Hand-over after the visit to the catering-equipment dealer

They want a restaurant food delivery robot for their catalogue. It carries dishes from kitchen to table by itself and shows advertising on the way. Their restaurants are short of waiters. They expect to sell 300 a year.

- **Dishes:** three trays with 20 kg on each, 60 kg in all. 180 mm clear above each of the lower two, and the top one below 1050 mm. Half a litre of spilt soup must stay on its tray.
- **Room:** it turns on the spot in a 700 mm aisle. At most 600 x 600 mm on the floor, 1450 mm tall and 70 kg empty.
- **Driving:** 1 m/s on indoor floors, ramps to 3 degrees, door strips to 10 mm. It finds its own way and stops short of people and stairs, within 0.7 m on the level.
- **Power:** 36 V, eight hours at a mean 90 W, full again in six hours. It must fit their present dock: two level contacts 156 and 178 mm above the floor, an infrared beacon at 197 mm, 42 V and 6 A.
- **Screens:** their 21.5 inch portrait panel, picture 268 x 476 mm, VESA 100 mount. Staff need a small touchscreen.
- **Safety:** an emergency stop that works whatever the software does. Fully loaded, it stands a push of 130 N from behind at its top edge. A guest may lean on a tray's edge with 200 N. Staff can wheel it aside with a flat battery.
- **Service:** the battery is changed on site without touching trays or screens.

The price they can ask leaves 3,600 euro for parts and labour. We are a sheet-metal shop with an electrical bench. At this volume there is no money for moulds or forming dies, and two people do the assembly.

---

Directions: the screen faces forward. Heights count from the floor, other distances from the point midway between the drive wheels.

## What the dining room asks

**1. Load cases.** I budget 57 kg for the robot and reckon the drive at 125 kg gross.
- Ramp 64 N, rolling 18 N and 0.5 m/s² of acceleration 63 N make 145 N. On a tyre of 82.5 mm radius that is 145 x 0.0825 / 2 = 6.0 N m per wheel for seconds, and 3.4 N m for steady climbing.
- Energy is 90 W x 8 h = 720 Wh. A pack of 36 V x 20 Ah would hold just that and leave no reserve, so it has 25 Ah, or 900 Wh.

## Turning between chairs

**2. A round plan about the drive axle.** The plan is a circle of 540 mm with two flats 500 mm apart. The furthest point, a rear caster swung straight outward, sweeps a circle of 578 mm. A square at the brief's limit of 600 mm has a diagonal of 849 mm. Even a 500 x 540 mm rectangle sweeps 736 mm, so both jam in a 700 mm aisle.

**3. Two hub motors.** Each gives 5 N m rated and 12 N m peak, against 3.4 and 6.0 needed. At 700 degrees a second they drive at 1.0 m/s. Geared motors would add gearboxes, couplings and wheel bearings to buy and align.

## Keeping the tyres loaded

**4. A rocker on each side.** The drive wheel sits 120 mm ahead of the rocker's pivot and the rear caster 80 mm behind it. A 15 N/mm spring, fitted at 150 N, presses on the rocker above the axle. The tyres carry about 410 N empty and 600 N loaded.
- The alternative is separate sprung wheel arms with all casters on the chassis. The casters then fix the ride height, so the payload never reaches the tyres. Starting on the ramp would need a friction of 145 / 410 = 0.35, against 145 / 600 = 0.24 here.
- Buffers limit the tyre to 7 mm down and 10 mm up.
- The rocker is milled aluminium, 30 mm wide, because it must hold bush bore, axle seat and caster thread true to each other. It turns on a 12 mm pin in bronze bushes.

**5. Bought sprung casters.** Each wheel can give way by 14 mm at a door strip. Designing our own would cost more than buying at 1,200 a year.

## Three trays and a flat screen in a round body

**6. Trays held at both ends.** A column of 80 x 40 x 2 mm tube stands at the rear, and the screen's housing stands in front. Each tray bridges them on two 2 mm bearers.
- One bearer takes 98 N over 385 mm: 98 x 385 / 8 = 4,700 N mm. At its notches 13.8 mm of depth remains, so the stress is at most 74 MPa in S235, without help from the floor.
- Hung from the column alone, the bearers would see about four times that moment. Corner posts would stand in the way of the dishes.

**7. The screen behind a curved shell.** The black bezel is 312 mm wide. Its corners meet the inside of the shell 219 mm ahead of the axle, so its face lies at 218 mm, in a recess. Two 40 x 20 mm uprights carry bezel, panel and trays.

**8. Sheet curved one way only.** Without moulds or dies, every cover is flat or rolled about one axis. The base covers and the trays' floors and rims are 1.2 mm DC01; the 4 mm plates and the tubes are S235.

## Seeing, stopping and being pushed aside

**9. Sensors low in the base.** The lidar looks out through a 46 mm slot at table-leg height. A depth camera looks up at table edges. Two front cliff sensors meet the floor 720 mm ahead of the casters, beyond the stopping distance. Sonars look forward and back.

**10. A stop chain outside the controller.** The button opens a run line. The drive brakes on a 1 s ramp, and a timer drops two contactors after 1.25 s. Their break poles short the motors, which then resist turning. A release switch opens those shorts, so staff can wheel the robot away without power. The button stands on top of the head, over a 2 mm plate, and faces upward, since a press on the column's back could push the empty robot over.

## Soup above, electronics below

**11. Closed trays, lapped deck.** Rims stand 24.8 mm above the floors and are welded all round. In braking at 1 m/s² the soup gathers in the top tray's round front, where rims of 14.8 mm would hold only about 0.3 litre. These hold about 1.0 litre, and 0.58 litre in braking down a 3 degree ramp. The service lids begin just above the lower two rims. Silicone closes the gaps at column and housing. The top deck laps over the base covers on a sponge seal, and its two loom holes have 10 mm collars.

**12. Cables inside.** Motor leads loop forward with the rockers and are gripped in the chassis. Looms climb inside column and housing. The leads of the rear cover have spare length, so it can be drawn back and unplugged. The stop button is unplugged behind the head's cover.

## Making, at 300 a year

- **Flat and folded sheet** (chassis, decks, brackets, webs): laser-cut. Folds have an inner radius of one sheet thickness.
- **Covers, shell and rims:** cut flat with their windows, then rolled. A 2 mm straight separates each rolled arc from its corner.
- **Tubes:** sawn and drilled in jigs. Column and head share a 20 degree mitre.
- **Posts, pivot pins, caster spacers, spring seats and contact bushes:** turned from bar.
- **Rockers and contact block:** milled.
- **Light lenses:** acrylic bent hot over a simple form.
- **Finish:** powder coat on the body, zinc on small steel pieces.
- **Bought:** motors, casters, battery, servo drive, contactors, computer, sensors, screens, switches, rivet nuts and screws.

## Putting it together

1. Weld and coat the covers, housing, column, trays and head.
2. Fit posts, front casters, clevises and buffers to the chassis. Add the rockers, motors and springs; the towers are pressed down by hand.
3. Fit battery, servo drive, lidar, camera, front sonars and dock contacts.
4. Lower the middle deck. Fit lights, boards, computer and contactors from above, then close the top deck.
5. Bolt on housing and column, then fit the display.
6. Slide the trays down the column, screw and seal them.
7. Fit the head with its stop button, then skirt, ring and rear cover.

Skirt, ring and rear cover each come off alone. The battery slides out to the rear once rear cover, contact block and battery stop are off and its strap is slack.

## Check against the brief

| Target | Verdict |
|---|---|
| 20 kg a tray, 60 kg in all | Met for the bearers with the load spread, 74 MPa; a stack in one place and the whole tray to be tested |
| 180 mm clear | Met: 191 mm at worst, beside the column |
| Top tray below 1050 mm | Met: rim at 950 mm |
| Half a litre held | Met once the soup has settled: about 4.7 litres standing on the level, 1.0 litre in braking at 1 m/s² and 0.58 litre in braking down a 3 degree ramp; the surge before it settles is to be tested, on ramp and in braking |
| 700 mm aisle | Met: 578 mm; to be worked out again with the front casters moved and the contact strip on |
| 600 x 600 x 1450 mm | Met: 504 x 543 x 1315 mm over screws, sensors and stop button; to be checked again with the contact strip |
| 70 kg | To be weighed: the budget is 57 kg, but the steel may bring it to about 64 kg, and the added brakes and contact strip come on top |
| 1 m/s, 3 degree ramp | Met by speed and torque; ramps are taken at 0.4 m/s |
| 10 mm strips | To be tested |
| Stop within 0.7 m | 0.5 m by the ramp; to be tested |
| Finds its way, stops for people and stairs | To be tested |
| 36 V, eight hours at 90 W | Met as drawn: 900 Wh against 720, which is still there when the pack has aged to 80 %; the coils of the added brakes draw on it too, and whether the reserve covers them is to be worked out |
| Full in six hours | 25 Ah / 6 A = 4.2 h plus the slow end; about five and a half hours with the screens dark, to be tested. Lit, they would stretch it past six, so they go dark in the dock |
| Dock, panel, touchscreen | Sizes met: contacts at 156 and 178 mm, receiver at 197 mm, a bezel opening of 270 x 478 mm round the picture, VESA 100 and a 7 inch touchscreen; docking to be tested |
| Emergency stop free of software | Met by timer and contactors; the ramp before them relies on the drive's own firmware, to be tested. If that fails, the robot runs on for 1 m/s x 1.25 s = 1.25 m before they drop, so it needs a drive with a certified quick stop, or an earlier drop |
| 130 N push, loaded | Missed at the worst place: it begins to tip at about 130 N with the dishes centred, and sooner with them at the front of the trays; the front casters must move forward, how far to be worked out loaded and empty, which widens the turning circle |
| 200 N lean | Not shown: without the floor's help, a lean on the side rim puts 200 x 292 / 83 = 700 N on the near bearer, too much at its notches. What floor and rim take off it is to be worked out, and the bearers deepened if that falls short; then to be tested |
| Wheeled aside flat | Met by the release switch; once the brakes are added, staff must be able to reach their hand release too |
| Battery change | Met: the 160 mm pack passes between the rear posts, 180 mm apart, with trays and screens in place |
| 3,600 euro, two people | Not costed: parts and hours are to be added up, and with them whether two people can assemble 300 a year |

Weak spots:
- Empty, the robot tips forward at about 70 N from behind, 1035 mm up. A far lighter push there, about 20 N, already lifts its rear casters. The stop button therefore faces upward. Its face leans forward by 20 degrees: pressed square, it lifts the front casters at an estimated 70 N and tips the robot backward near 200 N; pressed straight down, it does neither. The button must therefore get a wedge under it that sets it level.
- From standstill, a 10 mm strip asks 300 N x 39 mm = 11.8 N m of a loaded wheel, nearly its whole peak. The controller therefore backs off from a strip where the robot has stopped, and takes it rolling.
- Strips above 10 mm must be mapped and taken at 0.4 m/s. At middling speeds the robot may stall on them, or even fall forward.
- There is no parking brake. With its motors shorted it creeps down a 3 degree ramp, at an estimated 0.12 m/s. Each drive wheel needs a spring-applied brake above 64 x 0.0825 / 2 = 2.6 N m, with a hand release.
- There is no bumper, and the base is open from below. A contact strip low round the base, with a gap for the dock, must open the run line; since the ramp from 1 m/s still takes 0.5 m, the robot must also go slower near people, how slowly is to be tested.

The model that follows doesn't have the moved front casters, the brakes, the contact strip, the button's wedge and the certified quick stop or earlier drop yet. All five hold up its release, since they guard against tipping, rolling away and collisions.

design.py (build123d, millimetres) builds the pieces and their assembly, and ends with product, the parts list, where each made piece names the folder of its shop programs. Its other words: bodies: what moves as one, the first standing still; joins: how the copies of a body hold; joints: a tree, each at 0 in the pose drawn; stops: copies that meet at the end of a range; rolls: how it runs on the floor; springs: their two ends; cables: drawn only; order: each copy with the way it comes from, and how far; show: about six seconds of the product at work; along: threaded on before the wire is fixed; in_place: wound, tied or threaded where it sits; carries: the load of its use; yearly: how many are made in a year; spec: the ratings, loads, sizes and flows of such a product; drives: what moves each axis; tools: tool points with their payload. Part 1 of 3:

FILE: design.py
"""Restaurant delivery robot: three trays, a portrait advertising screen and a sprung differential drive."""

import functools
import math

from build123d import *


# The robot drives toward -y, and its left is +x. Bearings round the wall count from the front toward the left.

# Sheet and plan, shared by base and trays
SKIN = 1.2  # covers, trays and head
LIGHT_SHEET = 1.5
SHEET = 2  # brackets
DECK_T = 1.5
PLATE = 4
PLAN_R = 270
HALF_WIDTH = 250
CORNER_R = 11.2  # where the arcs meet the flats
CORNER_LAND = 2  # straight between a rolled arc and its corner
WALL_R = PLAN_R - SKIN
COVER_PLAY = 1  # between a loose cover and the deck inside it
SEAM = 0.5  # between a cover and what it meets
WELD_SEAM = 0.1  # where a closed band meets itself
CLEARANCE = {3: 3.4, 4: 4.5, 5: 5.5, 6: 6.6, 8: 8.5, 18: 18.5, 22: 22.5}
STANDOFF_D = 4.2  # self-clinching standoff M3
CLINCH = {3: (4.2, 6.3, 1.5), 4: (5.4, 7.9, 2), 6: (8.7, 11, 4)}  # self-clinching nuts: hole, body, height
RIVET_NUT = (7, 9)  # countersunk rivet nut M5: hole, and length as set; its bulge is left out
RIVET_HEAD = 9  # 90 degrees, flush with the tube
FLAT_HEAD = (10, 1)  # of the flat-head rivet nut M5: as thick as the back wall, so that what it holds bears on it

# Heights of the base
SKIRT_Z = 123
SLOT_Z = 226
RING_Z = 272
DECK_Z = 350
CHASSIS_Z = 124
CHASSIS_TOP = CHASSIS_Z + PLATE
MIDDLE_TOP = RING_Z + DECK_T
DECK_SEAL = (4, 1.5)  # width and thickness
SEAL_GAP = 1  # the top deck laps over the covers, which squeeze its seal by a third
COVER_TOP = DECK_Z - DECK_T - SEAL_GAP
BEAD_D = 6  # rounds the skirt's upper edge
BEAD_Z = SLOT_Z - BEAD_D / 2

# Deck posts
POST_AF = 14
POST_THREAD = 16
POST_SPOTS = [(s * x, y) for x, y in ((152, -140), (192, 100), (98, 215)) for s in (1, -1)]
FRONT_POST_SPOTS = [(s * 100, -206) for s in (1, -1)]
LOWER_POST = RING_Z - CHASSIS_TOP
UPPER_POST = DECK_Z - DECK_T - MIDDLE_TOP

# Cover fixings
COVER_LUG = (20, 16)
LUG_REACH = 9  # from the cover to the screw
SIDE_LUG_Y = 50
SKIRT_LUG_BEARINGS = (18, -18)
REAR_LUG_BEARINGS = (164, -164)
RING_SCREW_ROWS = (-85, -25)
DECK_LUG_Z = RING_Z + LUG_REACH

# Drive wheels: 6.5 inch hub servo motors
WHEEL_D = 165
WHEEL_W = 45
RIM_D = 135
TRACK = 340
AXLE_Z = WHEEL_D / 2
SHAFT_D = 17
SHAFT_FLATS = 14
SHAFT_END_X = TRACK / 2 - 70
WHEEL_WELL = (57, 168)

# Suspension
# On each side a rocker carries the drive wheel ahead of its pivot and the rear caster behind it. The springs put two thirds of the empty
# robot on the tyres, and the rockers hand them their share of the payload: 410 N empty, 600 N loaded.
ARM_X = TRACK / 2 - 50
ARM_W = 30
ARM_REACH = 120  # from the pivot forward to the axle
TAIL_REACH = 80  # from the pivot back to the caster's stem
PIVOT_Z = 98
ARM_DROP, ARM_RISE = 3.5, 5  # degrees: the tyre drops 7 mm and rises 10
AXLE_DROP = PIVOT_Z - AXLE_Z
ARM_TOP = 11  # this and the next heights count from the pivot
ARM_BELLY = -13
NOSE_TOP = 4
ARM_BOTTOM = 0.5 - SHAFT_FLATS / 2 - AXLE_DROP
TAIL_END = TAIL_REACH + ARM_W / 2
ARM_FILLET = 6
NOTCH_W = 17.2
NOTCH_R = 3
NOTCH_DEPTH = SHAFT_FLATS - 0.5  # the cap squeezes the shaft before it seats
STOP_REACH = 47  # the buffer behind the pivot ends the drop, the one ahead of it the rise
STOP_PAD = (12.5, 26, 60)  # meets the rear buffer: its height, and the reach of its ends
BUFFER = (20, 10)
BUFFER_STUD = (6, 10)
CAP = (52, ARM_W, 10)
CAP_SCREW_PITCH = 36
CAP_THREAD = 15
PIN_D = 12
PIN_PLAY = 0.05
PIN_HEAD = (18, 3.5)
PIN_FLATS = 15
PIN_THREAD = 16
PIN_RELIEF = (6.2, 2.5)
BUSH_D = 14
BUSH_L = 12
BUSH_FLANGE = (20, 1)  # ISO 3547
BUSH_PRESS = 0.04
CLEVIS_GAP = ARM_W + 2 * BUSH_FLANGE[1] + 0.6
CLEVIS_L = 64
CLEVIS_EYE_R = 14
CLEVIS_SCREW_PITCH = 26
CLEVIS_DOWEL = (5, 10)  # ISO 8752
CLEVIS_DOWEL_PITCH = 50
PIN_L = CLEVIS_GAP + PLATE + 0.4
SPRING_D = 28
SPRING_WIRE = 3.5
SPRING_COILS = 7
SPRING_FREE = 76  # 15 N/mm: 150 N
SPRING_FITTED = 66
SEAT_FLANGE = (30, 3)
SEAT_SPIGOT = (20, 6)
SPRING_Z = PIVOT_Z + NOSE_TOP + SEAT_FLANGE[1]
TOWER_Z = SPRING_Z + SPRING_FITTED + SEAT_FLANGE[1]
TOWER_T = 3
TOWER = (40, 96)
TOWER_GAP = 42
TOWER_SCREWS = (22, 80)

# Casters. Each wheel runs in a trailing link on a spring, which lets it give way to a threshold (10 mm at full speed, 14 mm at 0.4 m/s)
# but hardly moves otherwise: on an uneven floor a caster may lift, while both tyres stay down.
FRONT_CASTER_SPOTS = [(s * 152, -168) for s in (1, -1)]
REAR_CASTER_SPOTS = [(s * ARM_X, ARM_REACH + TAIL_REACH) for s in (1, -1)]
CASTER_SPOTS = FRONT_CASTER_SPOTS + REAR_CASTER_SPOTS
CASTER_D = 63
CASTER_W = 25
CASTER_TRAIL = 24
CASTER_TURN = 160
CASTER_H = 100
CASTER_STEM = (10, 15)
CASTER_LINK = 27  # its pivot stands so far ahead of the axle, and as far above it
CASTER_BUMP = 25  # degrees of the link: 14 mm at the wheel
CASTER_SPRING = (24, 8.5, 20.5)  # outside, bore and fitted length; 26 free, 60 N/mm
CASTER_SPRING_Y = -25  # behind the stem
CASTER_PLATE = 2.5
CROWN = (24, 4, -11)  # radius, thickness and underside
LINK_GAP = CASTER_W + 3
FORK_GAP = LINK_GAP + 2 * CASTER_PLATE + 1
LINK_AT = (CASTER_LINK - CASTER_TRAIL, CASTER_D / 2 + CASTER_LINK - CASTER_H)
LIMIT_PIN = (5, 15, 65)  # ends the link's swing both ways: diameter, reach and angle from the front
TAIL_BOTTOM = CASTER_H - PIVOT_Z
TAIL_TOP = TAIL_BOTTOM + CASTER_STEM[1]
SPACER_D = 40
SPACER_H = CHASSIS_Z - CASTER_H
SPACER_SCREW_R = 13
SPACER_SCREW_BEARINGS = (0, 120, 240)
SPACER_THREAD = 14

# Battery
BATTERY = (160, 260, 90)
BATTERY_Y = 60
PAD = 3
BATTERY_Z = CHASSIS_TOP + LIGHT_SHEET + PAD
CRADLE_LIP = 22
STRAP_W = 30
STRAP_Y = BATTERY_Y + BATTERY[1] / 2 - STRAP_W / 2
STRAP_SCREW_X = 99
STRAP_GAP = 2  # its pad is squeezed by a third
BATTERY_PAD = (BATTERY[0] - 10, BATTERY[1] - 20, 8)  # width, depth and corner
TOP_PAD = (BATTERY[0] - 10, STRAP_W - 4, 4)
BATTERY_STOP = (60, 28, 3)  # width, legs and thickness
BATTERY_STOP_Y = BATTERY_Y + BATTERY[1] / 2 + 1
BATTERY_SCREW_SPOTS = [(s * 20, BATTERY_STOP_Y + 19) for s in (1, -1)]

# Lidar, camera and sonars
LIDAR_W = 60
LIDAR_Y = -160
LIDAR_Z = 188
LIDAR_H = 80
LIDAR_HOLES = 44
LIDAR_FOOT_SPOTS = [(s * 18, -108) for s in (1, -1)]
TONGUE_Y = -260  # its front edge
TONGUE_TOP = SLOT_Z - SKIN
TONGUE_EARS = (84, 44, -228)  # the slot floor rests on them: width, length and middle
TONGUE_OPENING = (48, 27, -242)  # the camera looks through it
PANE = (LIDAR_W, 60, 1)
CAMERA = (50, 18, 14)
CAMERA_AT = (-226, 213)  # y and z of its face
CAMERA_TILT = 35  # it sees from 22 to 52 degrees up: a table's edge from 1.3 m until 0.4 m away
CAMERA_SCREW_PITCH = 30
CAMERA_FOOT_SPOTS = [(s * 15, -240) for s in (1, -1)]
SONAR_Y = -205
SONAR_Z = 104
SONAR_X = 55
SONAR_SCREW_SPOTS = [(s * 25, -190) for s in (1, -1)]

# Cliff sensors
# Two look out through the lidar's slot and meet the floor 720 ahead of the casters, for a stop of 500 from 1 m/s. Two look down through the chassis
# 285 behind the rear casters, for a stop of 90 from 0.4 m/s. All four spots lie outside the tracks of all wheels, so a slanting edge is seen sooner still.
FRONT_CLIFF_SPOT = (34, -180)
REAR_CLIFF_SPOT = (156, 116)
CLIFF_DIP = 22
CLIFF_YAW = 20
CLIFF_BRACKET = (44, 22, 32)  # width, foot and face
CLIFF_RISE = 18  # of the sensor, along the face
CLIFF_SCREWS = (32, 12)  # pitch, and distance behind the fold
CLIFF_SLOT = (38, 14, 56)  # the beam passes here: length, width, and middle ahead of the fold

# Lights
LAMP_Z = 305
LAMP_BEARING = 38
LAMP_ARC = 44
LAMP_H = 16
LAMP_COUNT = 12
LAMP_R = 263  # face of the strip
LAMP_PITCH = math.degrees(1000 / 60 / LAMP_R)  # 60 lamps a metre
LENS_T = 2
LAMP_SCREW_R = 248
LAMP_SCREW_ARC = 19
LAMP_TAPE = 0.5
LAMP_CARRIER_R = LAMP_R - LAMP_TAPE
LAMP_CARRIER_H = 52
SLIT_Z = 341
SLIT_ARC = 16
SLIT_H = 5
STATUS_R = PLAN_R - DECK_SEAL[0] - SEAM

# Rear wall
BLOCK = (96, 20, 84)
BLOCK_FACE_Y = 264
BLOCK_SCREW_X = 38
BLOCK_THREAD = 14
CONTACT = (70, 14, 4)
CONTACT_R = 4
CONTACT_SUNK = 1
CONTACT_PLAY = 0.2
CONTACT_HEIGHTS = (156, 178)
CONTACT_SCREW_PITCH = 44
CONTACT_BUSH = (8, BLOCK[1] - CONTACT_SUNK + 0.1)  # longer than its hole: screw and nut clamp only metal
CONTACT_FLANGE = (12, 2)
TERMINAL = (14, 0.8)  # ring terminal M4: reach and thickness
RECEIVER_Z = 197
RECEIVER_D = 10
DOCK_WINDOW = (18, 175, 62)  # arc, middle, height
REAR_ROW_Z = 245
SWITCH_BEARING = 228
RELEASE_Z = 200  # under the main switch
RELEASE_BODY = (44, 53)
RELEASE_SHOULDER = (30, 3)
RELEASE_BUSH = 7
SOCKET_BEARING = 132
REAR_SONAR_BEARINGS = (150, 210, 180)
VENT_BEARINGS = [s * b for s in (1, -1) for b in range(135, 155, 3)]
VENT = (1.2, 160, 36)  # arc, middle, height: below all that is live

# Electronics in the base
BOARD_T = 1.6
BOARD_Z = RING_Z + 10
BOARD_HOLE_INSET = 5
POWER_BOARD = (160, 140)
POWER_AT = (-92, 122)
CONTROL_BOARD = (110, 80)
CONTROL_AT = (95, 122)
POWER_PLUGS = {"battery": (-16, 57), "switch": (-60, 63), "drive": (-23, -58), "dock": (16, 61), "charger": (32, 61), "stop": (49, 61), "head": (63, 58), "display": (73, 22),
               "computer": (20, -60), "contactors": (40, -60), "release": (60, -60), "link": (73, -15), "quick stop": (73, -43)}
CONTROL_PLUGS = {"link": (-48, 0), "can": (-37, -33), "serial": (-24, -33), "lidar": (-11, -33), "sonar 1": (14, -33), "sonar 2": (30, -33),
                 "sonar 3": (18, 33), "sonar 4": (-36, 33), "sonar 5": (34, 24), "cliff 1": (14, -19), "cliff 2": (30, -19), "cliff 3": (21, -4), "cliff 4": (21, 11),
                 "dock": (-16, 33), "lamp 1": (48, -16), "lamp 2": (48, -3), "status": (48, 10)}
CONTACTOR = (45, 58, 57)
CONTACTOR_FOOT = 4
CONTACTOR_SCREWS = [(s * 17.5, s * 24) for s in (1, -1)]
CONTACTOR_SPOTS = [(x, -62) for x in (-178, -128)]
COMPUTER = (140, 120, 45)
COMPUTER_AT = (0, -85)
COMPUTER_SCREWS = (154, 80)
DRIVE = (80, 136, 30)
DRIVE_AT = (-72, -158)
DRIVE_SCREWS = (56, 126)
ANTENNA_SPOTS = [(s * 150, 30) for s in (1, -1)]
GROMMET_HOLE = 32
MOTOR_GROMMET_SPOTS = [(s * 102, -70) for s in (1, -1)]
SONAR_GROMMET_SPOT = (62, -135)
RELEASE_GROMMET_SPOT = (-200, 30)
DECK_GROMMET_SPOTS = [(s * x, y) for x, y in ((110, 32), (50, 228)) for s in (1, -1)] + [RELEASE_GROMMET_SPOT]
LOOM_SLOT = (50, 22)
LOOM_RELIEF = (56, 28)  # clears the lip of the slot's grommet
LOOM_COLLAR = 10  # stands above what is spilt on the top deck
HOUSING_LOOM_Y = -192

# Display housing
SHELL_BEARING = 51  # 420 across its edges
WINDOW_BEARING = 35.8  # 316 across
WINDOW_Z = (372, 894)
WINDOW_R = 9
SCREEN_Z = sum(WINDOW_Z) / 2
ACTIVE = (268, 476)
BEZEL = (312, 520)
BEZEL_Y = -218
GLASS = (290, 496, 3)
GLASS_TAPE = 1
GLASS_FOAM, GLASS_GAP = 3, 2  # squeezed by a third, it keeps air between glass and cell
TOUCH_FOAM, TOUCH_GAP = 1.5, 1
GASKET_R = 3
GASKET_OPENING = (ACTIVE[0] + 4, ACTIVE[1] + 4)
GLASS_Y = BEZEL_Y + LIGHT_SHEET + GLASS_TAPE
BEZEL_SCREW_HEIGHTS = [SCREEN_Z + k * 170 for k in (-1, 1)]
PANEL = (292, 496, 14.5)
CELL = (ACTIVE[0] + 8, ACTIVE[1] + 8, 2)
CELL_SUNK = 0.5  # behind the lip of the panel's frame
VESA = 100  # VESA MIS-D, M4
UPRIGHT = (40, 20)
UPRIGHT_X = 145
TUBE_WALL = 2
TUBE_R = 4
BACK_Y = -171
BACK_T = FLAT_HEAD[1]
BACK_W = 412
LID = (330, 172)
LID_HEIGHTS = (519, 755)
LID_SCREW_PITCH = 150
LID_SCREW_HEIGHTS = [z + k * LID_SCREW_PITCH / 2 for z in LID_HEIGHTS for k in (-1, 1)]
DRIVER_HOLE = 10
FOOT_T = 3
CARRIER_Y = BACK_Y - UPRIGHT[1] - SHEET  # carrier and bezel seat on the same faces of the uprights
CARRIER_W = 270
CARRIER_SPAN = (-165, 70)  # below and above the panel's middle
PLAYER = (120, 76)
PLAYER_DROP = 115
JACK_H = 13.5  # RJ45, the tallest socket of a bought board

# Trays
RIM_TOPS = (432, 668, 950)
RIM_H = 26  # holds half a litre in braking, even down a ramp
TRAY_HEIGHTS = [z - RIM_H for z in RIM_TOPS]
HOUSING_TOP = TRAY_HEIGHTS[-1]
TRAY_FRONT_Y = -168.5
TRAY_SCREW_DROP = 24  # a driver passes under the ribs
ANGLE = (400, 25, 32)  # length, width and depth
BEARER_H = 28
BEARER_HAUNCH = (44, 55)  # depth at the column, and length of the slope
BEARER_PLAY = 0.6  # for coat and tube; the last 70 of a bearer is left unwelded, and springs in
BEARER_SCREWS = ((-10, 10), (10, 34))  # behind the column's middle, and below the floor
RIB = (488, 6)  # length, and depth at the tips
RIB_ROWS = (-40, 100)
COLUMN_GAP = 1.5  # between floor and column, filled with silicone
SEALANT = 4  # size of a bead
HALF_LAP = (SHEET + 0.3, BEARER_H / 2 + 0.2)

# Column
COLUMN = (80, 40)
COLUMN_Y = 225
COLUMN_Z = DECK_Z + PLATE
COLUMN_BOLT_SPOTS = [(s * 55, 182) for s in (1, -1)]
BEARER_X = (COLUMN[0] + SHEET) / 2 + BEARER_PLAY
PANEL_KEY = (3.2, 24.1)  # notch of the 22 mm hole, IEC 60947-5-1
SPIGOT = (70, 30, 62)  # screwed flat to the column's rear wall, and clear of its other walls and its seam, which lies in front
SPIGOT_PROUD = 4  # it passes through band and sole, and is welded inside the head
SPIGOT_PLAY = 0.2  # in band and sole
NECK_TRIM = (1.5, 8)  # thickness and depth
SPIGOT_Y = COLUMN_Y + (COLUMN[1] - SPIGOT[1]) / 2 - TUBE_WALL
SPIGOT_SCREW_SPOTS = [(s * 24, z) for z in (1084, 1114) for s in (1, -1)]

# Head: its own z runs from the vented cover to the touchscreen
HEAD = (252, 166, 50)
HEAD_R = 25
HEAD_LEAN = 20
HEAD_FOOT = (203, 1124)  # y and z of the cover's lower edge
HEAD_SCREWS = (235, 99)
HEAD_HOLE = 3.8  # wide for M3
GRILLE_ROWS = (1, 2, 3, 2, 3, 2, 1)
GRILLE_SLOT = (33, 4)
GRILLE_PITCH = (44, 12.5)
LUG = (15, 114, 3)
SOLE = (200, 46)  # stiffens the band over the neck
STOP_PLATE = (120, 46)  # stiffens the band under the stop button
TOUCH = (176, 110, 5.8)
TOUCH_OPENING = (166, 100)
TOUCH_ACTIVE = (154, 86)
CLAMP = (204, 116)
CLAMP_SCREWS = (190, 90)
CLAMP_Z = HEAD[2] - SKIN - TOUCH_GAP - TOUCH[2]
INTERFACE = (110, 76)
INTERFACE_Z = CLAMP_Z - 6
SPEAKER = (66, 18)

BASE = (Align.CENTER, Align.CENTER, Align.MIN)
TOP = (Align.CENTER, Align.CENTER, Align.MAX)
UP, DOWN, FORE, AFT = (0, 0, 1), (0, 0, -1), (0, -1, 0), (0, 1, 0)


def polar(radius, bearing, z=0):
    return (radius * math.sin(math.radians(bearing)), -radius * math.cos(math.radians(bearing)), z)


def grid(size, centre=(0, 0)):
    """The four corners of a hole pattern."""
    return [(centre[0] + i * size[0] / 2, centre[1] + j * size[1] / 2) for j in (-1, 1) for i in (1, -1)]


def board_holes(size, centre=(0, 0), columns=2):
    width, depth = (v - 2 * BOARD_HOLE_INSET for v in size)
    return [(centre[0] + width * (0.5 - i / (columns - 1)), centre[1] + j * depth / 2) for j in (-1, 1) for i in range(columns)]


def neck_top(y):
    """Height of the head's underside."""
    return HEAD_FOOT[1] + (y - HEAD_FOOT[0]) * math.tan(math.radians(HEAD_LEAN))


def facing(point, way):
    """A place whose z axis points the given way."""
    return Plane(origin=point, z_dir=way).location


def on_wall(radius, bearing, z):
    return facing(polar(radius, bearing, z), polar(1, bearing))


def spots_of(places):
    return [(p.position.X, p.position.Y) for p in places]


def about_pivots(reach):
    return [(s * ARM_X, ARM_REACH + k * reach) for s in (1, -1) for k in (1, -1)]


CLEVIS_SCREW_SPOTS = about_pivots(CLEVIS_SCREW_PITCH / 2)
CLEVIS_DOWEL_SPOTS = about_pivots(CLEVIS_DOWEL_PITCH / 2)
BUFFER_SPOTS = about_pivots(STOP_REACH)
SPACER_SCREWS = [polar(SPACER_SCREW_R, b)[:2] for b in SPACER_SCREW_BEARINGS]
CASTER_SCREW_SPOTS = [(x + dx, y + dy) for x, y in FRONT_CASTER_SPOTS for dx, dy in SPACER_SCREWS]
CLIFF_BRACKETS = [Pos(s * x, y, z) * Rot(0, 0, s * turn) for (x, y), z, turn in ((FRONT_CLIFF_SPOT, MIDDLE_TOP, CLIFF_YAW), (REAR_CLIFF_SPOT, CHASSIS_TOP, 180 - CLIFF_YAW)) for s in (1, -1)]
CLIFF_SEAT = Pos(0, 0, SHEET / 2) * Rot(CLIFF_DIP, 0, 0) * facing((0, -SHEET / 2, CLIFF_RISE), FORE)
CLIFF_FIXINGS = [p * Pos(s * CLIFF_SCREWS[0] / 2, CLIFF_SCREWS[1], SHEET) for p in CLIFF_BRACKETS for s in (1, -1)]
CLIFF_SLOTS = [Pos(0, 0, -p.position.Z) * p * Pos(0, -CLIFF_SLOT[2]) * Rot(0, 0, 90) for p in CLIFF_BRACKETS]
RELEASE = Plane(origin=polar(PLAN_R, SWITCH_BEARING, RELEASE_Z), x_dir=polar(1, SWITCH_BEARING + 90), z_dir=polar(1, SWITCH_BEARING)).location
TOWER_SCREW_SPOTS = [p for s in (1, -1) for p in grid(TOWER_SCREWS, (s * ARM_X, 0))]
CONTACTOR_SCREW_SPOTS = [(x + dx, y + dy) for x, y in CONTACTOR_SPOTS for dx, dy in CONTACTOR_SCREWS]
LAMP_SCREW_SPOTS = [polar(LAMP_SCREW_R, s * LAMP_BEARING + k * LAMP_SCREW_ARC)[:2] for s in (1, -1) for k in (1, -1)]
STRAP_SCREW_SPOTS = [(s * STRAP_SCREW_X, STRAP_Y) for s in (1, -1)]
BLOCK_SCREW_SPOTS = [(s * BLOCK_SCREW_X, BLOCK_FACE_Y - BLOCK[1] / 2) for s in (1, -1)]
BOARD_SPOTS = board_holes(POWER_BOARD, POWER_AT, 3) + board_holes(CONTROL_BOARD, CONTROL_AT, 3)
DECK_NUT_SPOTS = grid(COMPUTER_SCREWS, COMPUTER_AT) + CONTACTOR_SCREW_SPOTS + LAMP_SCREW_SPOTS + spots_of(CLIFF_FIXINGS[:4])
CAMERA_PLACE = Pos(0, *CAMERA_AT) * Rot(90 - CAMERA_TILT, 0, 0)


def cover_lugs(z, bearings, y):
    """Places of a cover's lugs: on its rolled wall at the bearings, and on both flats at y."""
    radius = math.sqrt(WALL_R**2 - (COVER_LUG[0] / 2) ** 2) - LUG_REACH
    return [Pos(*polar(radius, b, z)) * Rot(0, 0, b) for b in bearings] + [Pos(s * (HALF_WIDTH - SKIN - LUG_REACH), y, z) * Rot(0, 0, 90 * s) for s in (1, -1)]


SKIRT_LUGS = cover_lugs(CHASSIS_TOP, SKIRT_LUG_BEARINGS, -SIDE_LUG_Y)
REAR_LUGS = cover_lugs(CHASSIS_TOP, REAR_LUG_BEARINGS, SIDE_LUG_Y)
RING_FIXINGS, REAR_FIXINGS = ([Plane(origin=(s * HALF_WIDTH, y, DECK_LUG_Z), x_dir=(0, s, 0), z_dir=(s, 0, 0)).location for s in (1, -1) for y in rows] for rows in (RING_SCREW_ROWS, [SIDE_LUG_Y]))
DECK_LUGS = [p * Pos(0, 0, -SKIN - PLATE) for p in RING_FIXINGS + REAR_FIXINGS]


# Outlines that several pieces share


@functools.cache
def plan(inset=0):
    """The circle with two flats, drawn in by inset."""
    reach = PLAN_R - CORNER_R
    arc = math.degrees(math.asin((HALF_WIDTH - CORNER_R) / math.hypot(reach, CORNER_LAND)) - math.atan2(CORNER_LAND, reach))
    with BuildSketch() as outline:
        with BuildLine():
            rolled = CenterArc((0, 0), PLAN_R - inset, -90, arc)
            land = PolarLine(rolled @ 1, CORNER_LAND, arc)
            corner = JernArc(land @ 1, land % 1, CORNER_R - inset, 90 - arc)
            Line(corner @ 1, (HALF_WIDTH - inset, 0))
            mirror(about=Plane.YZ)
            mirror(about=Plane.XZ)
        make_face()
    return outline.sketch


@functools.cache
def shelf_plan(inset=0):
    """The plan, cut off straight behind the display housing, with round corners."""
    reach = PLAN_R - CORNER_R
    bearing = math.degrees(math.acos(-(TRAY_FRONT_Y + CORNER_R) / math.hypot(reach, CORNER_LAND)) + math.atan2(CORNER_LAND, reach))
    with BuildSketch() as outline:
        add(plan(inset))
        add(front_sector(bearing), mode=Mode.SUBTRACT)
        with BuildLine():
            radius = Line((0, 0), polar(PLAN_R - inset, bearing))
            land = PolarLine(radius @ 1, CORNER_LAND, 180 + bearing)
            corner = JernArc(land @ 1, land % 1, CORNER_R - inset, -bearing)
            Line(corner @ 1, (0, TRAY_FRONT_Y + inset))
            mirror(about=Plane.YZ)
        make_face()
    return outline.sketch


def between(face, y0, y1):
    """What lies of a face between two values of y."""
    with BuildSketch() as piece:
        add(face)
        with Locations((0, (y0 + y1) / 2)):
            Rectangle(3 * PLAN_R, y1 - y0, mode=Mode.INTERSECT)
    return piece.sketch


def wall_band(outline=plan, width=SKIN):
    with BuildSketch() as band:
        add(outline())
        add(outline(width), mode=Mode.SUBTRACT)
    return band.sketch


def front_sector(bearing):
    with BuildSketch() as sector:
        Polygon((0, 0), polar(2 * PLAN_R, -bearing)[:2], (0, -2 * PLAN_R), polar(2 * PLAN_R, bearing)[:2], align=None)
    return sector.sketch


def radial_plane(bearing):
    """An upright plane through the middle, with its x along that bearing and its y up."""
    return Plane(origin=(0, 0, 0), x_dir=polar(1, bearing), z_dir=polar(1, bearing - 90))


def wall_window(bearing, arc, z, height, corner):
    """The room of a window in the rolled wall, with edges square to the sheet."""
    with BuildPart() as window:
        with BuildSketch(radial_plane(bearing - arc / 2)):
            with Locations((PLAN_R, z)):
                Rectangle(10, height)
        revolve(axis=Axis.Z, revolution_arc=arc)
        fillet([e for e in window.edges().filter_by(GeomType.LINE) if abs((e % 0).Z) < 0.5], corner)
    return window.part


def folded(points, t):
    """The section of a sheet whose middle runs through the points, folded at an inner radius of one thickness."""
    p = [Vector(*q) for q in points]
    ways = [(b - a).normalized() for a, b in zip(p, p[1:])]
    normals = [Vector(-w.Y, w.X) for w in ways]
    mitres = [normals[0], *((a + b) / (1 + a.dot(b)) for a, b in zip(normals, normals[1:])), normals[-1]]
    left, right = ([q + m * (side * t / 2) for q, m in zip(p, mitres)] for side in (1, -1))
    with BuildSketch() as section:
        Polygon(*right, *left[::-1], align=None)
        for k, (a, b) in enumerate(zip(ways, ways[1:]), 1):
            inner, outer = (left[k], right[k]) if a.cross(b).Z > 0 else (right[k], left[k])
            fillet(section.vertices().sort_by_distance(inner)[0], t)
            fillet(section.vertices().sort_by_distance(outer)[0], 2 * t)
    return section.sketch


def keyed_hole():
    """The 22 mm panel hole of IEC 60947-5-1, with its notch."""
    with BuildSketch() as opening:
        Circle(CLEARANCE[22] / 2)
        Rectangle(PANEL_KEY[0], PANEL_KEY[1] - CLEARANCE[22] / 2, align=(Align.CENTER, Align.MIN))
    return opening.sketch


def tube_section(width, depth):
    with BuildSketch() as section:
        RectangleRounded(width, depth, TUBE_R)
        RectangleRounded(width - 2 * TUBE_WALL, depth - 2 * TUBE_WALL, TUBE_R - TUBE_WALL, mode=Mode.SUBTRACT)
    return section.sketch


# Chassis and suspension


def make_chassis_plate():
    with BuildPart() as plate:
        with BuildSketch():
            add(plan(SKIN + COVER_PLAY))
            with BuildSketch(mode=Mode.SUBTRACT) as wells:
                with Locations((TRACK / 2, 0), (-TRACK / 2, 0)):
                    Rectangle(*WHEEL_WELL)
                with Locations((ARM_X + 10, 0), (-ARM_X - 10, 0)):
                    Rectangle(56, TOWER_GAP)  # the spring passes here
                fillet(wells.vertices(), 6)
            with Locations((0, BATTERY_Y)), GridLocations(0, 84, 1, 2):
                RectangleRounded(120, 70, 12, mode=Mode.SUBTRACT)  # lightening; the cradle is welded along these edges
            with Locations(*MOTOR_GROMMET_SPOTS, SONAR_GROMMET_SPOT):
                Circle(GROMMET_HOLE / 2, mode=Mode.SUBTRACT)
            with Locations(*CLIFF_SLOTS[2:]):
                SlotOverall(*CLIFF_SLOT[:2], mode=Mode.SUBTRACT)
            for d, spots in (
                (BUFFER_STUD[0], BUFFER_SPOTS),
                (CLEVIS_DOWEL[0], CLEVIS_DOWEL_SPOTS),
                (4, TOWER_SCREW_SPOTS + STRAP_SCREW_SPOTS + grid(DRIVE_SCREWS, DRIVE_AT) + LIDAR_FOOT_SPOTS + CAMERA_FOOT_SPOTS + SONAR_SCREW_SPOTS + spots_of(CLIFF_FIXINGS[4:])),
                (CLEARANCE[4], BATTERY_SCREW_SPOTS),
                (CLEARANCE[6], POST_SPOTS + CLEVIS_SCREW_SPOTS + CASTER_SCREW_SPOTS),
                (CLEARANCE[5], BLOCK_SCREW_SPOTS),
                (CLEARANCE[5], spots_of(SKIRT_LUGS + REAR_LUGS)),  # wide, for the scatter of the welded covers
            ):
                with Locations(*spots):
                    Circle(d / 2, mode=Mode.SUBTRACT)
        extrude(amount=PLATE)
    return plate.part


def make_caster_spacer():
    with BuildPart() as spacer:
        Cylinder(SPACER_D / 2, SPACER_H, align=BASE)
        Hole(CASTER_STEM[0] / 2)
        with Locations(*[(x, y, SPACER_H) for x, y in SPACER_SCREWS]):
            Hole(6 / 2, SPACER_THREAD)
            Hole(5 / 2, SPACER_THREAD + 4)
    return spacer.part


def make_clevis():
    side, top = (CLEVIS_GAP + PLATE) / 2, CHASSIS_Z - PIVOT_Z
    with BuildPart() as clevis:
        extrude(Plane.XZ * folded([(-side, -CLEVIS_EYE_R), (-side, top - PLATE / 2), (side, top - PLATE / 2), (side, -CLEVIS_EYE_R)], PLATE), CLEVIS_L / 2, both=True)
        fillet(clevis.edges().filter_by(Axis.X).group_by(Axis.Z)[0], CLEVIS_EYE_R)
        with Locations(Plane.YZ):
            Cylinder(PIN_D / 2, CLEVIS_GAP, align=BASE, mode=Mode.SUBTRACT)
            Cylinder(CLEARANCE[8] / 2, CLEVIS_GAP, align=TOP, mode=Mode.SUBTRACT)
        for d, pitch in ((CLEARANCE[6], CLEVIS_SCREW_PITCH), (CLEVIS_DOWEL[0], CLEVIS_DOWEL_PITCH)):
            with Locations((0, 0, top)), GridLocations(0, pitch, 1, 2):
                Hole(d / 2, PLATE)
    return clevis.part


def arm_outline():
    """The swing arm from the side, about its pivot, with its x to the rear."""
    nose, neck = -ARM_REACH - CAP[0] / 2, -ARM_REACH + CAP[0] / 2
    pad, pad_from, pad_to = STOP_PAD
    with BuildSketch() as outline:
        Polygon((nose, ARM_BOTTOM), (neck + 2, ARM_BOTTOM), (neck + 30, ARM_BELLY), (18, ARM_BELLY), (52, TAIL_BOTTOM), (TAIL_END, TAIL_BOTTOM), (TAIL_END, TAIL_TOP),
                (pad_to + 8, TAIL_TOP), (pad_to, pad), (pad_from, pad), (pad_from - 6, ARM_TOP), (neck + 24, ARM_TOP), (neck - 4, NOSE_TOP), (nose, NOSE_TOP), align=None)
        fillet(outline.vertices().filter_by_position(Axis.X, nose + 1, TAIL_END - 1), ARM_FILLET)
        fillet(outline.vertices().group_by(Axis.X)[0] + outline.vertices().group_by(Axis.X)[-1], 2)
    return outline.sketch


def make_swing_arm():
    with BuildPart() as arm:
        extrude(arm_outline(), ARM_W / 2, both=True)
        with BuildSketch():
            with Locations((-ARM_REACH, ARM_BOTTOM)):
                RectangleRounded(NOTCH_W, 2 * NOTCH_DEPTH, NOTCH_R)
        extrude(amount=ARM_W, both=True, mode=Mode.SUBTRACT)
        Hole(BUSH_D / 2)
        chamfer([e for e in arm.edges().filter_by(GeomType.CIRCLE) if abs(e.radius - BUSH_D / 2) < 0.01], 0.5)
        with Locations(Plane.XZ.offset(-ARM_BOTTOM)):
            with Locations((-ARM_REACH, 0)):
                Hole(5 / 2)
                with GridLocations(CAP_SCREW_PITCH, 0, 2, 1):
                    Hole(6 / 2, CAP_THREAD)
                    Hole(5 / 2, CAP_THREAD + 4)
            with Locations((TAIL_REACH, 0)):
                Hole(CASTER_STEM[0] / 2)
    return arm.part


def make_axle_cap():
    with BuildPart() as cap:
        with BuildSketch():
            RectangleRounded(CAP[0], CAP[1], 4)
        extrude(amount=CAP[2])
        with GridLocations(CAP_SCREW_PITCH, 0, 2, 1):
            Hole(CLEARANCE[6] / 2)
    return cap.part


def make_pivot_pin():
    with BuildPart() as pin:
        Cylinder((PIN_D - PIN_PLAY) / 2, PIN_L, align=BASE)
        chamfer(pin.edges().sort_by(Axis.Z)[0], 0.5)
        with Locations((0, 0, PIN_L)):
            Cylinder(PIN_HEAD[0] / 2, PIN_HEAD[1], align=BASE)
            with GridLocations(0, PIN_FLATS + 4, 1, 2):
                Box(PIN_HEAD[0], 4, PIN_HEAD[1], align=BASE, mode=Mode.SUBTRACT)
        Cylinder(PIN_RELIEF[0] / 2, PIN_RELIEF[1], align=TOP)
        with Locations((0, 0, -PIN_RELIEF[1])):
            Cylinder(8 / 2, PIN_THREAD - PIN_RELIEF[1], align=TOP)
        chamfer(pin.edges().sort_by(Axis.Z)[0], 1)
    return pin.part


def make_spring_seat():
    with BuildPart() as seat:
        Cylinder(SEAT_FLANGE[0] / 2, SEAT_FLANGE[1], align=BASE)
        Cylinder(SEAT_SPIGOT[0] / 2, SEAT_FLANGE[1] + SEAT_SPIGOT[1], align=BASE)
        chamfer(seat.edges().sort_by(Axis.Z)[-1], 1)
        Hole(CLEARANCE[5] / 2)
    return seat.part


def make_suspension_spring():
    with BuildPart() as spring:
        Cylinder(SPRING_D / 2, SPRING_FITTED, align=BASE)
        Hole(SPRING_D / 2 - SPRING_WIRE)
    return spring.part


def make_spring_tower():
    side, low, high = (TOWER_GAP + TOWER_T) / 2, TOWER_T / 2, TOWER_Z - CHASSIS_TOP + TOWER_T / 2
    with BuildPart() as tower:
        extrude(Plane.YZ * folded([(-TOWER[1] / 2, low), (-side, low), (-side, high), (side, high), (side, low), (TOWER[1] / 2, low)], TOWER_T), TOWER[0] / 2, both=True)
        Hole(CLEARANCE[5] / 2)
        with Locations(*grid(TOWER_SCREWS)):
            Hole(CLEARANCE[4] / 2)
    return tower.part


def post(length):
    with BuildPart() as bar:
        with BuildSketch():
            RegularPolygon(POST_AF / 2, 6, major_radius=False)
        extrude(amount=length)
        with Locations(facing((0, 0, length), UP), facing((0, 0, 0), DOWN)):
            Hole(6 / 2, POST_THREAD)
            Hole(5 / 2, POST_THREAD + 4)
    return bar.part


def make_lower_post():
    return post(LOWER_POST)


def make_upper_post():
    return post(UPPER_POST)


def make_battery_cradle():
    side, front = BATTERY[0] / 2 + 1 + LIGHT_SHEET / 2, -BATTERY[1] / 2 - 1 - LIGHT_SHEET / 2
    low, length = LIGHT_SHEET / 2, BATTERY[1] - 10
    with BuildPart() as cradle:
        extrude(Plane.XZ * folded([(-side, CRADLE_LIP), (-side, low), (side, low), (side, CRADLE_LIP)], LIGHT_SHEET), length / 2, both=True)
        extrude(Plane.YZ * folded([(0, low), (front, low), (front, CRADLE_LIP)], LIGHT_SHEET), BATTERY[0] / 2 - 20, both=True)
    return cradle.part


def make_battery_pad():
    with BuildPart() as pad:
        with BuildSketch():
            RectangleRounded(*BATTERY_PAD)
        extrude(amount=PAD)
    return pad.part


def make_battery_strap():
    side, low = BATTERY[0] / 2 + 3 + SHEET / 2, SHEET / 2
    high = BATTERY_Z + BATTERY[2] + STRAP_GAP - CHASSIS_TOP + SHEET / 2
    with BuildPart() as strap:
        extrude(Plane.XZ * folded([(-STRAP_SCREW_X - 9, low), (-side, low), (-side, high), (side, high), (side, low), (STRAP_SCREW_X + 9, low)], SHEET), STRAP_W / 2, both=True)
        with GridLocations(2 * STRAP_SCREW_X, 0, 2, 1):
            Hole(CLEARANCE[4] / 2)
    return strap.part


def make_battery_stop():
    width, leg, t = BATTERY_STOP
    with BuildPart() as stop:
        extrude(Plane.YZ * folded([(t / 2, leg), (t / 2, t / 2), (leg, t / 2)], t), width / 2, both=True)
        fillet(stop.edges().filter_by(Axis.Y).group_by(Axis.Z)[-1], 5)
        with Locations(*[(x, y - BATTERY_STOP_Y) for x, y in BATTERY_SCREW_SPOTS]):
            Hole(4 / 2)
    return stop.part


def make_strap_pad():
    with BuildPart() as pad:
        with BuildSketch():
            RectangleRounded(*TOP_PAD)
        extrude(amount=PAD)
    return pad.part


def make_lidar_bracket():
    """Its tongue lies under the notch in the slot floor."""
    tongue, seat, foot = TONGUE_TOP - CHASSIS_TOP - SHEET / 2, LIDAR_Z - CHASSIS_TOP - SHEET / 2, SHEET / 2
    front, rear = -LIDAR_W / 2 - 5, LIDAR_W / 2 + 5
    with BuildPart() as bracket:
        extrude(Plane.YZ * folded([(TONGUE_Y - LIDAR_Y, tongue), (front, tongue), (front, seat), (rear, seat), (rear, foot), (rear + 27, foot)], SHEET), LIDAR_W / 2, both=True)
        for (width, length, y), mode in ((TONGUE_EARS, Mode.ADD), (TONGUE_OPENING, Mode.SUBTRACT)):
            with BuildSketch(Plane.XY.offset(tongue)):
                with Locations((0, y - LIDAR_Y)):
                    RectangleRounded(width, length, 4)
            extrude(amount=SHEET / 2, both=True, mode=mode)
        with GridLocations(LIDAR_HOLES, LIDAR_HOLES, 2, 2):
            Hole(CLEARANCE[3] / 2)
        with Locations(*[(x, y - LIDAR_Y) for x, y in LIDAR_FOOT_SPOTS]):
            Hole(CLEARANCE[4] / 2)
        Hole(10)
    return bracket.part


def make_camera_window():
    with BuildPart() as pane:
        with BuildSketch():
            RectangleRounded(*PANE[:2], 2)
        extrude(amount=PANE[2])
    return pane.part


def make_camera_bracket():
    back = Pos(0, -CAMERA_AT[0], -CHASSIS_TOP) * CAMERA_PLACE * Pos(0, 0, -CAMERA[2] - SHEET / 2)
    knee, top = ((p.Y, p.Z) for p in ((back * Pos(0, v)).position for v in (-14, 10)))
    with BuildPart() as bracket:
        extrude(Plane.YZ * folded([(-22, SHEET / 2), (knee[0], SHEET / 2), knee, top], SHEET), CAMERA[0] / 2, both=True)
        with Locations(back), GridLocations(CAMERA_SCREW_PITCH, 0, 2, 1):
            Cylinder(CLEARANCE[3] / 2, 2 * SHEET, mode=Mode.SUBTRACT)
        with Locations(*[(x, y - CAMERA_AT[0]) for x, y in CAMERA_FOOT_SPOTS]):
            Hole(CLEARANCE[4] / 2, SHEET)
    return bracket.part


def make_sonar_bracket():
    drop = SONAR_Z - CHASSIS_Z
    with BuildPart() as bracket:
        extrude(Plane.YZ * folded([(25, -SHEET / 2), (SHEET / 2, -SHEET / 2), (SHEET / 2, drop - 16)], SHEET), SONAR_X + 19, both=True)
        fillet(bracket.edges().filter_by(Axis.Y).group_by(Axis.Z)[0], 8)
        with Locations(*[(x, y - SONAR_Y) for x, y in SONAR_SCREW_SPOTS]):
            Hole(CLEARANCE[4] / 2, SHEET)
        with Locations(*[facing((s * SONAR_X, 0, drop), FORE) for s in (1, -1)]):
            Hole(CLEARANCE[18] / 2, SHEET)
    return bracket.part


def make_cliff_bracket():
    width, foot, face = CLIFF_BRACKET
    dip = math.radians(CLIFF_DIP)
    with BuildPart() as bracket:
        extrude(Plane.YZ * folded([(foot, SHEET / 2), (0, SHEET / 2), (-face * math.sin(dip), SHEET / 2 + face * math.cos(dip))], SHEET), width / 2, both=True)
        fillet([e for e in bracket.edges().filter_by(GeomType.LINE) if abs(e.length - SHEET) < 0.01], 4)
        with Locations(CLIFF_SEAT):
            Hole(CLEARANCE[18] / 2, SHEET)
        with Locations((0, CLIFF_SCREWS[1])), GridLocations(CLIFF_SCREWS[0], 0, 2, 1):
            Hole(CLEARANCE[4] / 2, SHEET)
    return bracket.part


def make_contact_block():
    with BuildPart() as block:
        Box(BLOCK[0], BLOCK[2], BLOCK[1], align=(Align.CENTER, Align.MIN, Align.MAX))
        with BuildSketch():
            with Locations(*[(0, z - CHASSIS_TOP) for z in CONTACT_HEIGHTS]):
                RectangleRounded(CONTACT[0] + 2 * CONTACT_PLAY, CONTACT[1] + 2 * CONTACT_PLAY, CONTACT_R)
        extrude(amount=-CONTACT_SUNK, mode=Mode.SUBTRACT)
        with Locations(*[(0, z - CHASSIS_TOP) for z in CONTACT_HEIGHTS]), GridLocations(CONTACT_SCREW_PITCH, 0, 2, 1):
            Hole(CONTACT_BUSH[0] / 2)
        with Locations((0, RECEIVER_Z - CHASSIS_TOP)):
            Hole(RECEIVER_D / 2)
        with Locations(*[facing((s * BLOCK_SCREW_X, 0, -BLOCK[1] / 2), FORE) for s in (1, -1)]):
            Hole(5 / 2, BLOCK_THREAD)
            Hole(4.2 / 2, BLOCK_THREAD + 3)
    return block.part


def make_dock_contact():
    with BuildPart() as contact:
        with BuildSketch():
            RectangleRounded(CONTACT[0], CONTACT[1], CONTACT_R)
        extrude(amount=-CONTACT[2])
        with GridLocations(CONTACT_SCREW_PITCH, 0, 2, 1):
            CounterSinkHole(CLEARANCE[4] / 2, 9 / 2, counter_sink_angle=90)  # ISO 10642 M4
    return contact.part


def make_contact_bush():
    with BuildPart() as bush:
        Cylinder((CONTACT_BUSH[0] - CONTACT_PLAY / 2) / 2, CONTACT_BUSH[1], align=BASE)
        chamfer(bush.edges().sort_by(Axis.Z)[-1], 0.3)
        Cylinder(CONTACT_FLANGE[0] / 2, CONTACT_FLANGE[1], align=TOP)
        Hole(CLEARANCE[4] / 2)
    return bush.part


# Covers and decks of the base


def make_front_skirt():
    meets_bead = BEAD_Z - math.sqrt(SKIN * (BEAD_D - SKIN))
    with BuildPart() as skirt:
        extrude(between(wall_band(), -2 * PLAN_R, 0), meets_bead - SKIRT_Z)
    return skirt.part


def bead_path():
    return Wire([e for e in between(plan(BEAD_D / 2), -2 * PLAN_R, 0).edges() if e.center().Y < -1])


def make_skirt_bead():
    """A rod, welded on the skirt's edge and dressed flush with its face."""
    with BuildPart() as bead:
        with BuildSketch(Plane.XZ):
            with Locations((HALF_WIDTH - BEAD_D / 2, 0)):
                Circle(BEAD_D / 2)
        sweep(path=bead_path())
    return bead.part


def make_slot_floor():
    inset, height = BEAD_D + SEAM, RING_Z - SLOT_Z
    with BuildPart() as floor:
        extrude(between(plan(inset), -2 * PLAN_R, -10), -SKIN)
        bulkhead = folded([(-10, -SKIN / 2), (-SKIN / 2, -SKIN / 2), (-SKIN / 2, height)], SKIN)
        extrude(Plane.YZ * bulkhead, HALF_WIDTH - inset, both=True)
        with Locations((0, 0, height)):
            Box(2 * (HALF_WIDTH - SKIN - SEAM), SKIN, height - 4, align=(Align.CENTER, Align.MAX, Align.MAX))
        with BuildSketch():
            with Locations((0, LIDAR_Y + LIDAR_W / 2 + 2)):
                RectangleRounded(LIDAR_W + 2, PLAN_R, 2, align=(Align.CENTER, Align.MAX))
            with Locations(*POST_SPOTS[:2]):
                Circle(POST_AF / 2 + 2.5)
        extrude(amount=-SKIN, mode=Mode.SUBTRACT)
    return floor.part


def make_cover_lug():
    with BuildPart() as lug:
        with Locations((0, -LUG_REACH)):
            Box(*COVER_LUG, PLATE, align=(Align.CENTER, Align.MIN, Align.MIN))
        fillet(lug.edges().filter_by(Axis.Z).group_by(Axis.Y)[-1], 4)
        Hole(4 / 2)
    return lug.part

def make_ring():
    with BuildPart() as ring:
        extrude(between(wall_band(), -2 * PLAN_R, 0), COVER_TOP - RING_Z)
        for side in (1, -1):
            add(wall_window(side * LAMP_BEARING, LAMP_ARC, LAMP_Z - RING_Z, LAMP_H, LAMP_H / 2 - 0.5), mode=Mode.SUBTRACT)
        add(wall_window(0, SLIT_ARC, SLIT_Z - RING_Z, SLIT_H, 2), mode=Mode.SUBTRACT)
        with Locations(*[Pos(0, 0, -RING_Z) * p for p in RING_FIXINGS]):
            Hole(CLEARANCE[5] / 2, SKIN)
    return ring.part


def make_rear_cover():
    with BuildPart() as cover:
        extrude(between(wall_band(), SEAM, 2 * PLAN_R), COVER_TOP - SKIRT_Z)
        add(wall_window(180, DOCK_WINDOW[0], DOCK_WINDOW[1] - SKIRT_Z, DOCK_WINDOW[2], 6), mode=Mode.SUBTRACT)
        add([wall_window(b, VENT[0], VENT[1] - SKIRT_Z, VENT[2], 2) for b in VENT_BEARINGS], mode=Mode.SUBTRACT)
        with Locations(*[on_wall(PLAN_R, b, REAR_ROW_Z - SKIRT_Z) for b in (SWITCH_BEARING, SOCKET_BEARING)]):
            Hole(CLEARANCE[22] / 2, 5)
        extrude(Pos(0, 0, -SKIRT_Z) * RELEASE * keyed_hole(), 5, both=True, mode=Mode.SUBTRACT)
        with Locations(*[on_wall(PLAN_R, b, REAR_ROW_Z - SKIRT_Z) for b in REAR_SONAR_BEARINGS]):
            Hole(CLEARANCE[18] / 2, 5)
        with Locations(*[Pos(0, 0, -SKIRT_Z) * p for p in REAR_FIXINGS]):
            Hole(CLEARANCE[5] / 2, SKIN)
    return cover.part


def make_middle_deck():
    with BuildPart() as deck:
        with BuildSketch():
            add(plan(SKIN + COVER_PLAY))
            for d, spots in (
                (CLEARANCE[6], POST_SPOTS),
                (6, FRONT_POST_SPOTS),  # self-clinching studs M6
                (STANDOFF_D, BOARD_SPOTS),
                (CLINCH[4][0], DECK_NUT_SPOTS),
                (GROMMET_HOLE, DECK_GROMMET_SPOTS),
            ):
                with Locations(*spots):
                    Circle(d / 2, mode=Mode.SUBTRACT)
            with Locations(POWER_AT, CONTROL_AT), GridLocations(28, 0, 3, 1):
                SlotOverall(56, 14, rotation=90, mode=Mode.SUBTRACT)  # air for the boards
            with Locations(*CLIFF_SLOTS[:2]):
                SlotOverall(*CLIFF_SLOT[:2], mode=Mode.SUBTRACT)
            with Locations(*spots_of([p * Pos(0, 0, PLATE / 2) for p in DECK_LUGS])):
                Rectangle(PLATE, COVER_LUG[0] + 0.2, mode=Mode.SUBTRACT)  # a lug stands in each notch
        extrude(amount=DECK_T)
    return deck.part


def make_top_deck():
    with BuildPart() as deck:
        with BuildSketch():
            add(plan())
            for d, spots in (
                (CLEARANCE[6], POST_SPOTS + FRONT_POST_SPOTS),
                (CLINCH[6][0], COLUMN_BOLT_SPOTS),
                (CLEARANCE[18], ANTENNA_SPOTS),
            ):
                with Locations(*spots):
                    Circle(d / 2, mode=Mode.SUBTRACT)
            with Locations((0, COLUMN_Y), (0, HOUSING_LOOM_Y)):
                SlotOverall(*LOOM_SLOT, mode=Mode.SUBTRACT)
        extrude(amount=DECK_T)
    return deck.part


def arc_strip(radius, t, height, arc):
    """A curved strip about the front, with its outer face at that radius."""
    with BuildPart() as strip:
        with BuildSketch(radial_plane(-arc / 2)):
            with Locations((radius - t / 2, 0)):
                Rectangle(t, height)
        revolve(axis=Axis.Z, revolution_arc=arc)
    return strip.part


def make_light_carrier():
    return arc_strip(LAMP_CARRIER_R, LIGHT_SHEET, LAMP_CARRIER_H, LAMP_ARC + 4)


def make_light_foot():
    with BuildPart() as foot:
        with BuildSketch():
            Circle(LAMP_CARRIER_R - LIGHT_SHEET)
            Circle(LAMP_SCREW_R - 7, mode=Mode.SUBTRACT)
            add(front_sector(LAMP_ARC / 2), mode=Mode.INTERSECT)
        extrude(amount=PLATE)
        with Locations(*[polar(LAMP_SCREW_R, k * LAMP_SCREW_ARC) for k in (1, -1)]):
            Hole(CLEARANCE[5] / 2)
    return foot.part


def make_light_lens():
    return arc_strip(WALL_R, LENS_T, LAMP_H + 10, LAMP_ARC + 3)


def make_slit_lens():
    return arc_strip(WALL_R, LENS_T, SLIT_H + 6, SLIT_ARC + 4)


def board(size, columns=2):
    with BuildPart() as laminate:
        with BuildSketch():
            RectangleRounded(*size, 3)
        extrude(amount=BOARD_T)
        with Locations(*board_holes(size, columns=columns)):
            Hole(3.2 / 2)
    return laminate.part


def make_power_board():
    return board(POWER_BOARD, 3)


def make_base_controller():
    return board(CONTROL_BOARD, 3)


# Display housing


def make_front_shell():
    with BuildPart() as shell:
        with BuildSketch(radial_plane(-SHELL_BEARING)):
            with Locations((WALL_R, 0)):
                Rectangle(SKIN, HOUSING_TOP - DECK_Z, align=(Align.MIN, Align.MIN))
        revolve(axis=Axis.Z, revolution_arc=2 * SHELL_BEARING)
        add(wall_window(0, 2 * WINDOW_BEARING, SCREEN_Z - DECK_Z, WINDOW_Z[1] - WINDOW_Z[0], WINDOW_R), mode=Mode.SUBTRACT)
    return shell.part


def segment(y, width):
    """The room inside the shell ahead of y, with its tips cut to that width."""
    with BuildSketch() as outline:
        Circle(WALL_R)
        with Locations((0, y)):
            Rectangle(width, PLAN_R, align=(Align.CENTER, Align.MAX), mode=Mode.INTERSECT)
    return outline.sketch


def make_window_sill():
    with BuildPart() as sill:
        extrude(segment(BEZEL_Y + 4, BEZEL[0] + 6), SKIN)
    return sill.part


def make_housing_foot():
    with BuildPart() as foot:
        with BuildSketch():
            add(segment(BACK_Y, BACK_W - 6))
            with Locations(*[(x, y - 16) for x, y in POST_SPOTS[:2]]):
                RectangleRounded(50, 56, 10)
            with Locations(*POST_SPOTS[:2], *FRONT_POST_SPOTS):
                Circle(CLEARANCE[6] / 2, mode=Mode.SUBTRACT)
            with Locations((0, HOUSING_LOOM_Y)):
                SlotOverall(*LOOM_RELIEF, mode=Mode.SUBTRACT)
        extrude(amount=FOOT_T)
    return foot.part


def make_housing_roof():
    with BuildPart() as roof:
        extrude(segment(BACK_Y, BACK_W - 6), SHEET)
        with Locations((UPRIGHT_X, BACK_Y - UPRIGHT[1] / 2), (-UPRIGHT_X, BACK_Y - UPRIGHT[1] / 2)):
            Hole(3)  # vents the uprights
        with Locations(*FRONT_POST_SPOTS):
            Hole(6)  # a long driver reaches the foot's screws
    return roof.part


UPRIGHT_Z = DECK_Z + FOOT_T
UPRIGHT_NUT_HEIGHTS = [z - TRAY_SCREW_DROP for z in TRAY_HEIGHTS] + LID_SCREW_HEIGHTS
UPRIGHT_L = HOUSING_TOP - SHEET - UPRIGHT_Z


def make_upright():
    rear = lambda heights: [facing((0, UPRIGHT[1] / 2, z - UPRIGHT_Z), AFT) for z in heights]
    with BuildPart() as upright:
        extrude(tube_section(*UPRIGHT), UPRIGHT_L)
        with Locations(*rear(BEZEL_SCREW_HEIGHTS)):
            Hole(CLEARANCE[5] / 2, UPRIGHT[1])  # wide for M4, for the scatter of the bezel's folds
            Hole(DRIVER_HOLE / 2, TUBE_WALL)  # screw and driver pass the rear wall
        with Locations(*rear(UPRIGHT_NUT_HEIGHTS)):
            Hole(RIVET_NUT[0] / 2, TUBE_WALL)
    return upright.part


def make_display_carrier():
    with BuildPart() as carrier:
        with BuildSketch():
            with Locations((0, sum(CARRIER_SPAN) / 2)):
                Rectangle(CARRIER_W, CARRIER_SPAN[1] - CARRIER_SPAN[0])
                with GridLocations(CARRIER_W - 90, 0, 2, 1):
                    RectangleRounded(40, 190, 10, mode=Mode.SUBTRACT)
            RectangleRounded(70, 70, 10, mode=Mode.SUBTRACT)
            with GridLocations(VESA, VESA, 2, 2):
                Circle(CLEARANCE[5] / 2, mode=Mode.SUBTRACT)
            with Locations(*board_holes(PLAYER, (0, -PLAYER_DROP))):
                Circle(STANDOFF_D / 2, mode=Mode.SUBTRACT)
        extrude(amount=SHEET)
    return carrier.part


def make_bezel():
    side, front = (BEZEL[0] - LIGHT_SHEET) / 2, LIGHT_SHEET / 2
    rear, tip = BACK_Y - UPRIGHT[1] - BEZEL_Y - LIGHT_SHEET / 2, UPRIGHT_X - 7
    with BuildPart() as bezel:
        extrude(folded([(-tip, rear), (-side, rear), (-side, front), (side, front), (side, rear), (tip, rear)], LIGHT_SHEET), BEZEL[1] / 2 - WINDOW_R, both=True)
        with BuildSketch(Plane.XZ):
            RectangleRounded(BEZEL[0] - 4 * LIGHT_SHEET, BEZEL[1], 6)
        extrude(amount=-LIGHT_SHEET)
        with BuildSketch(Plane.XZ):
            RectangleRounded(ACTIVE[0] + 2, ACTIVE[1] + 2, 2)
        extrude(amount=-LIGHT_SHEET, mode=Mode.SUBTRACT)
        with Locations(*[facing((s * UPRIGHT_X, rear, z - SCREEN_Z), AFT) for s in (1, -1) for z in BEZEL_SCREW_HEIGHTS]):
            Hole(CLINCH[4][0] / 2, LIGHT_SHEET)
    return bezel.part


def glass_frame(t):
    with BuildPart() as frame:
        with BuildSketch():
            RectangleRounded(*GLASS[:2], GASKET_R)
            RectangleRounded(*GASKET_OPENING, GASKET_R, mode=Mode.SUBTRACT)
        extrude(amount=t)
    return frame.part


def make_glass_tape():
    return glass_frame(GLASS_TAPE)


def make_glass_gasket():
    return glass_frame(GLASS_FOAM)


def make_back_wall():
    height = HOUSING_TOP - UPRIGHT_Z - 1
    with BuildPart() as wall:
        with BuildSketch():
            with Locations((0, 0.5)):
                RectangleRounded(BACK_W, height, 2, align=(Align.CENTER, Align.MIN))
            for d, heights in ((FLAT_HEAD[0] + 2, UPRIGHT_NUT_HEIGHTS), (DRIVER_HOLE, BEZEL_SCREW_HEIGHTS)):
                with Locations(*[(s * UPRIGHT_X, z - UPRIGHT_Z) for s in (1, -1) for z in heights]):
                    Circle(d / 2, mode=Mode.SUBTRACT)
            with Locations(*[(0, z - UPRIGHT_Z) for z in LID_HEIGHTS]):
                RectangleRounded(2 * UPRIGHT_X - UPRIGHT[0], LID[1] - 16, 8, mode=Mode.SUBTRACT)
            with Locations((0, height - 43)), GridLocations(GRILLE_PITCH[0], GRILLE_PITCH[1], 5, 2):
                SlotOverall(*GRILLE_SLOT, mode=Mode.SUBTRACT)  # vents, in the lee of the top tray
        extrude(amount=BACK_T)
    return wall.part


def make_service_lid():
    with BuildPart() as lid:
        with BuildSketch():
            RectangleRounded(*LID, 8)
        extrude(amount=BACK_T)
        with GridLocations(2 * UPRIGHT_X, LID_SCREW_PITCH, 2, 2):
            Hole(CLEARANCE[6] / 2)
    return lid.part


# Column and trays


def make_column_foot():
    with BuildPart() as foot:
        with BuildSketch() as flat:
            Polygon((-66, -56), (66, -56), (112, -20), (112, 4), (50, 30), (-50, 30), (-112, 4), (-112, -20), align=None)
            fillet(flat.vertices(), 10)
            with Locations(*[(x, y - COLUMN_Y) for x, y in POST_SPOTS[4:] + COLUMN_BOLT_SPOTS]):
                Circle(CLEARANCE[6] / 2, mode=Mode.SUBTRACT)
            SlotOverall(*LOOM_RELIEF, mode=Mode.SUBTRACT)
        extrude(amount=PLATE)
    return foot.part


COLUMN_L = neck_top(COLUMN_Y) - COLUMN_Z
SPIGOT_Z = neck_top(SPIGOT_Y) - SPIGOT[2]
SPIGOT_L = SPIGOT[2] + (SKIN + PLATE + SPIGOT_PROUD) / math.cos(math.radians(HEAD_LEAN))


def mitre(height):
    return Plane(origin=(0, 0, height), z_dir=(0, -math.sin(math.radians(HEAD_LEAN)), math.cos(math.radians(HEAD_LEAN))))
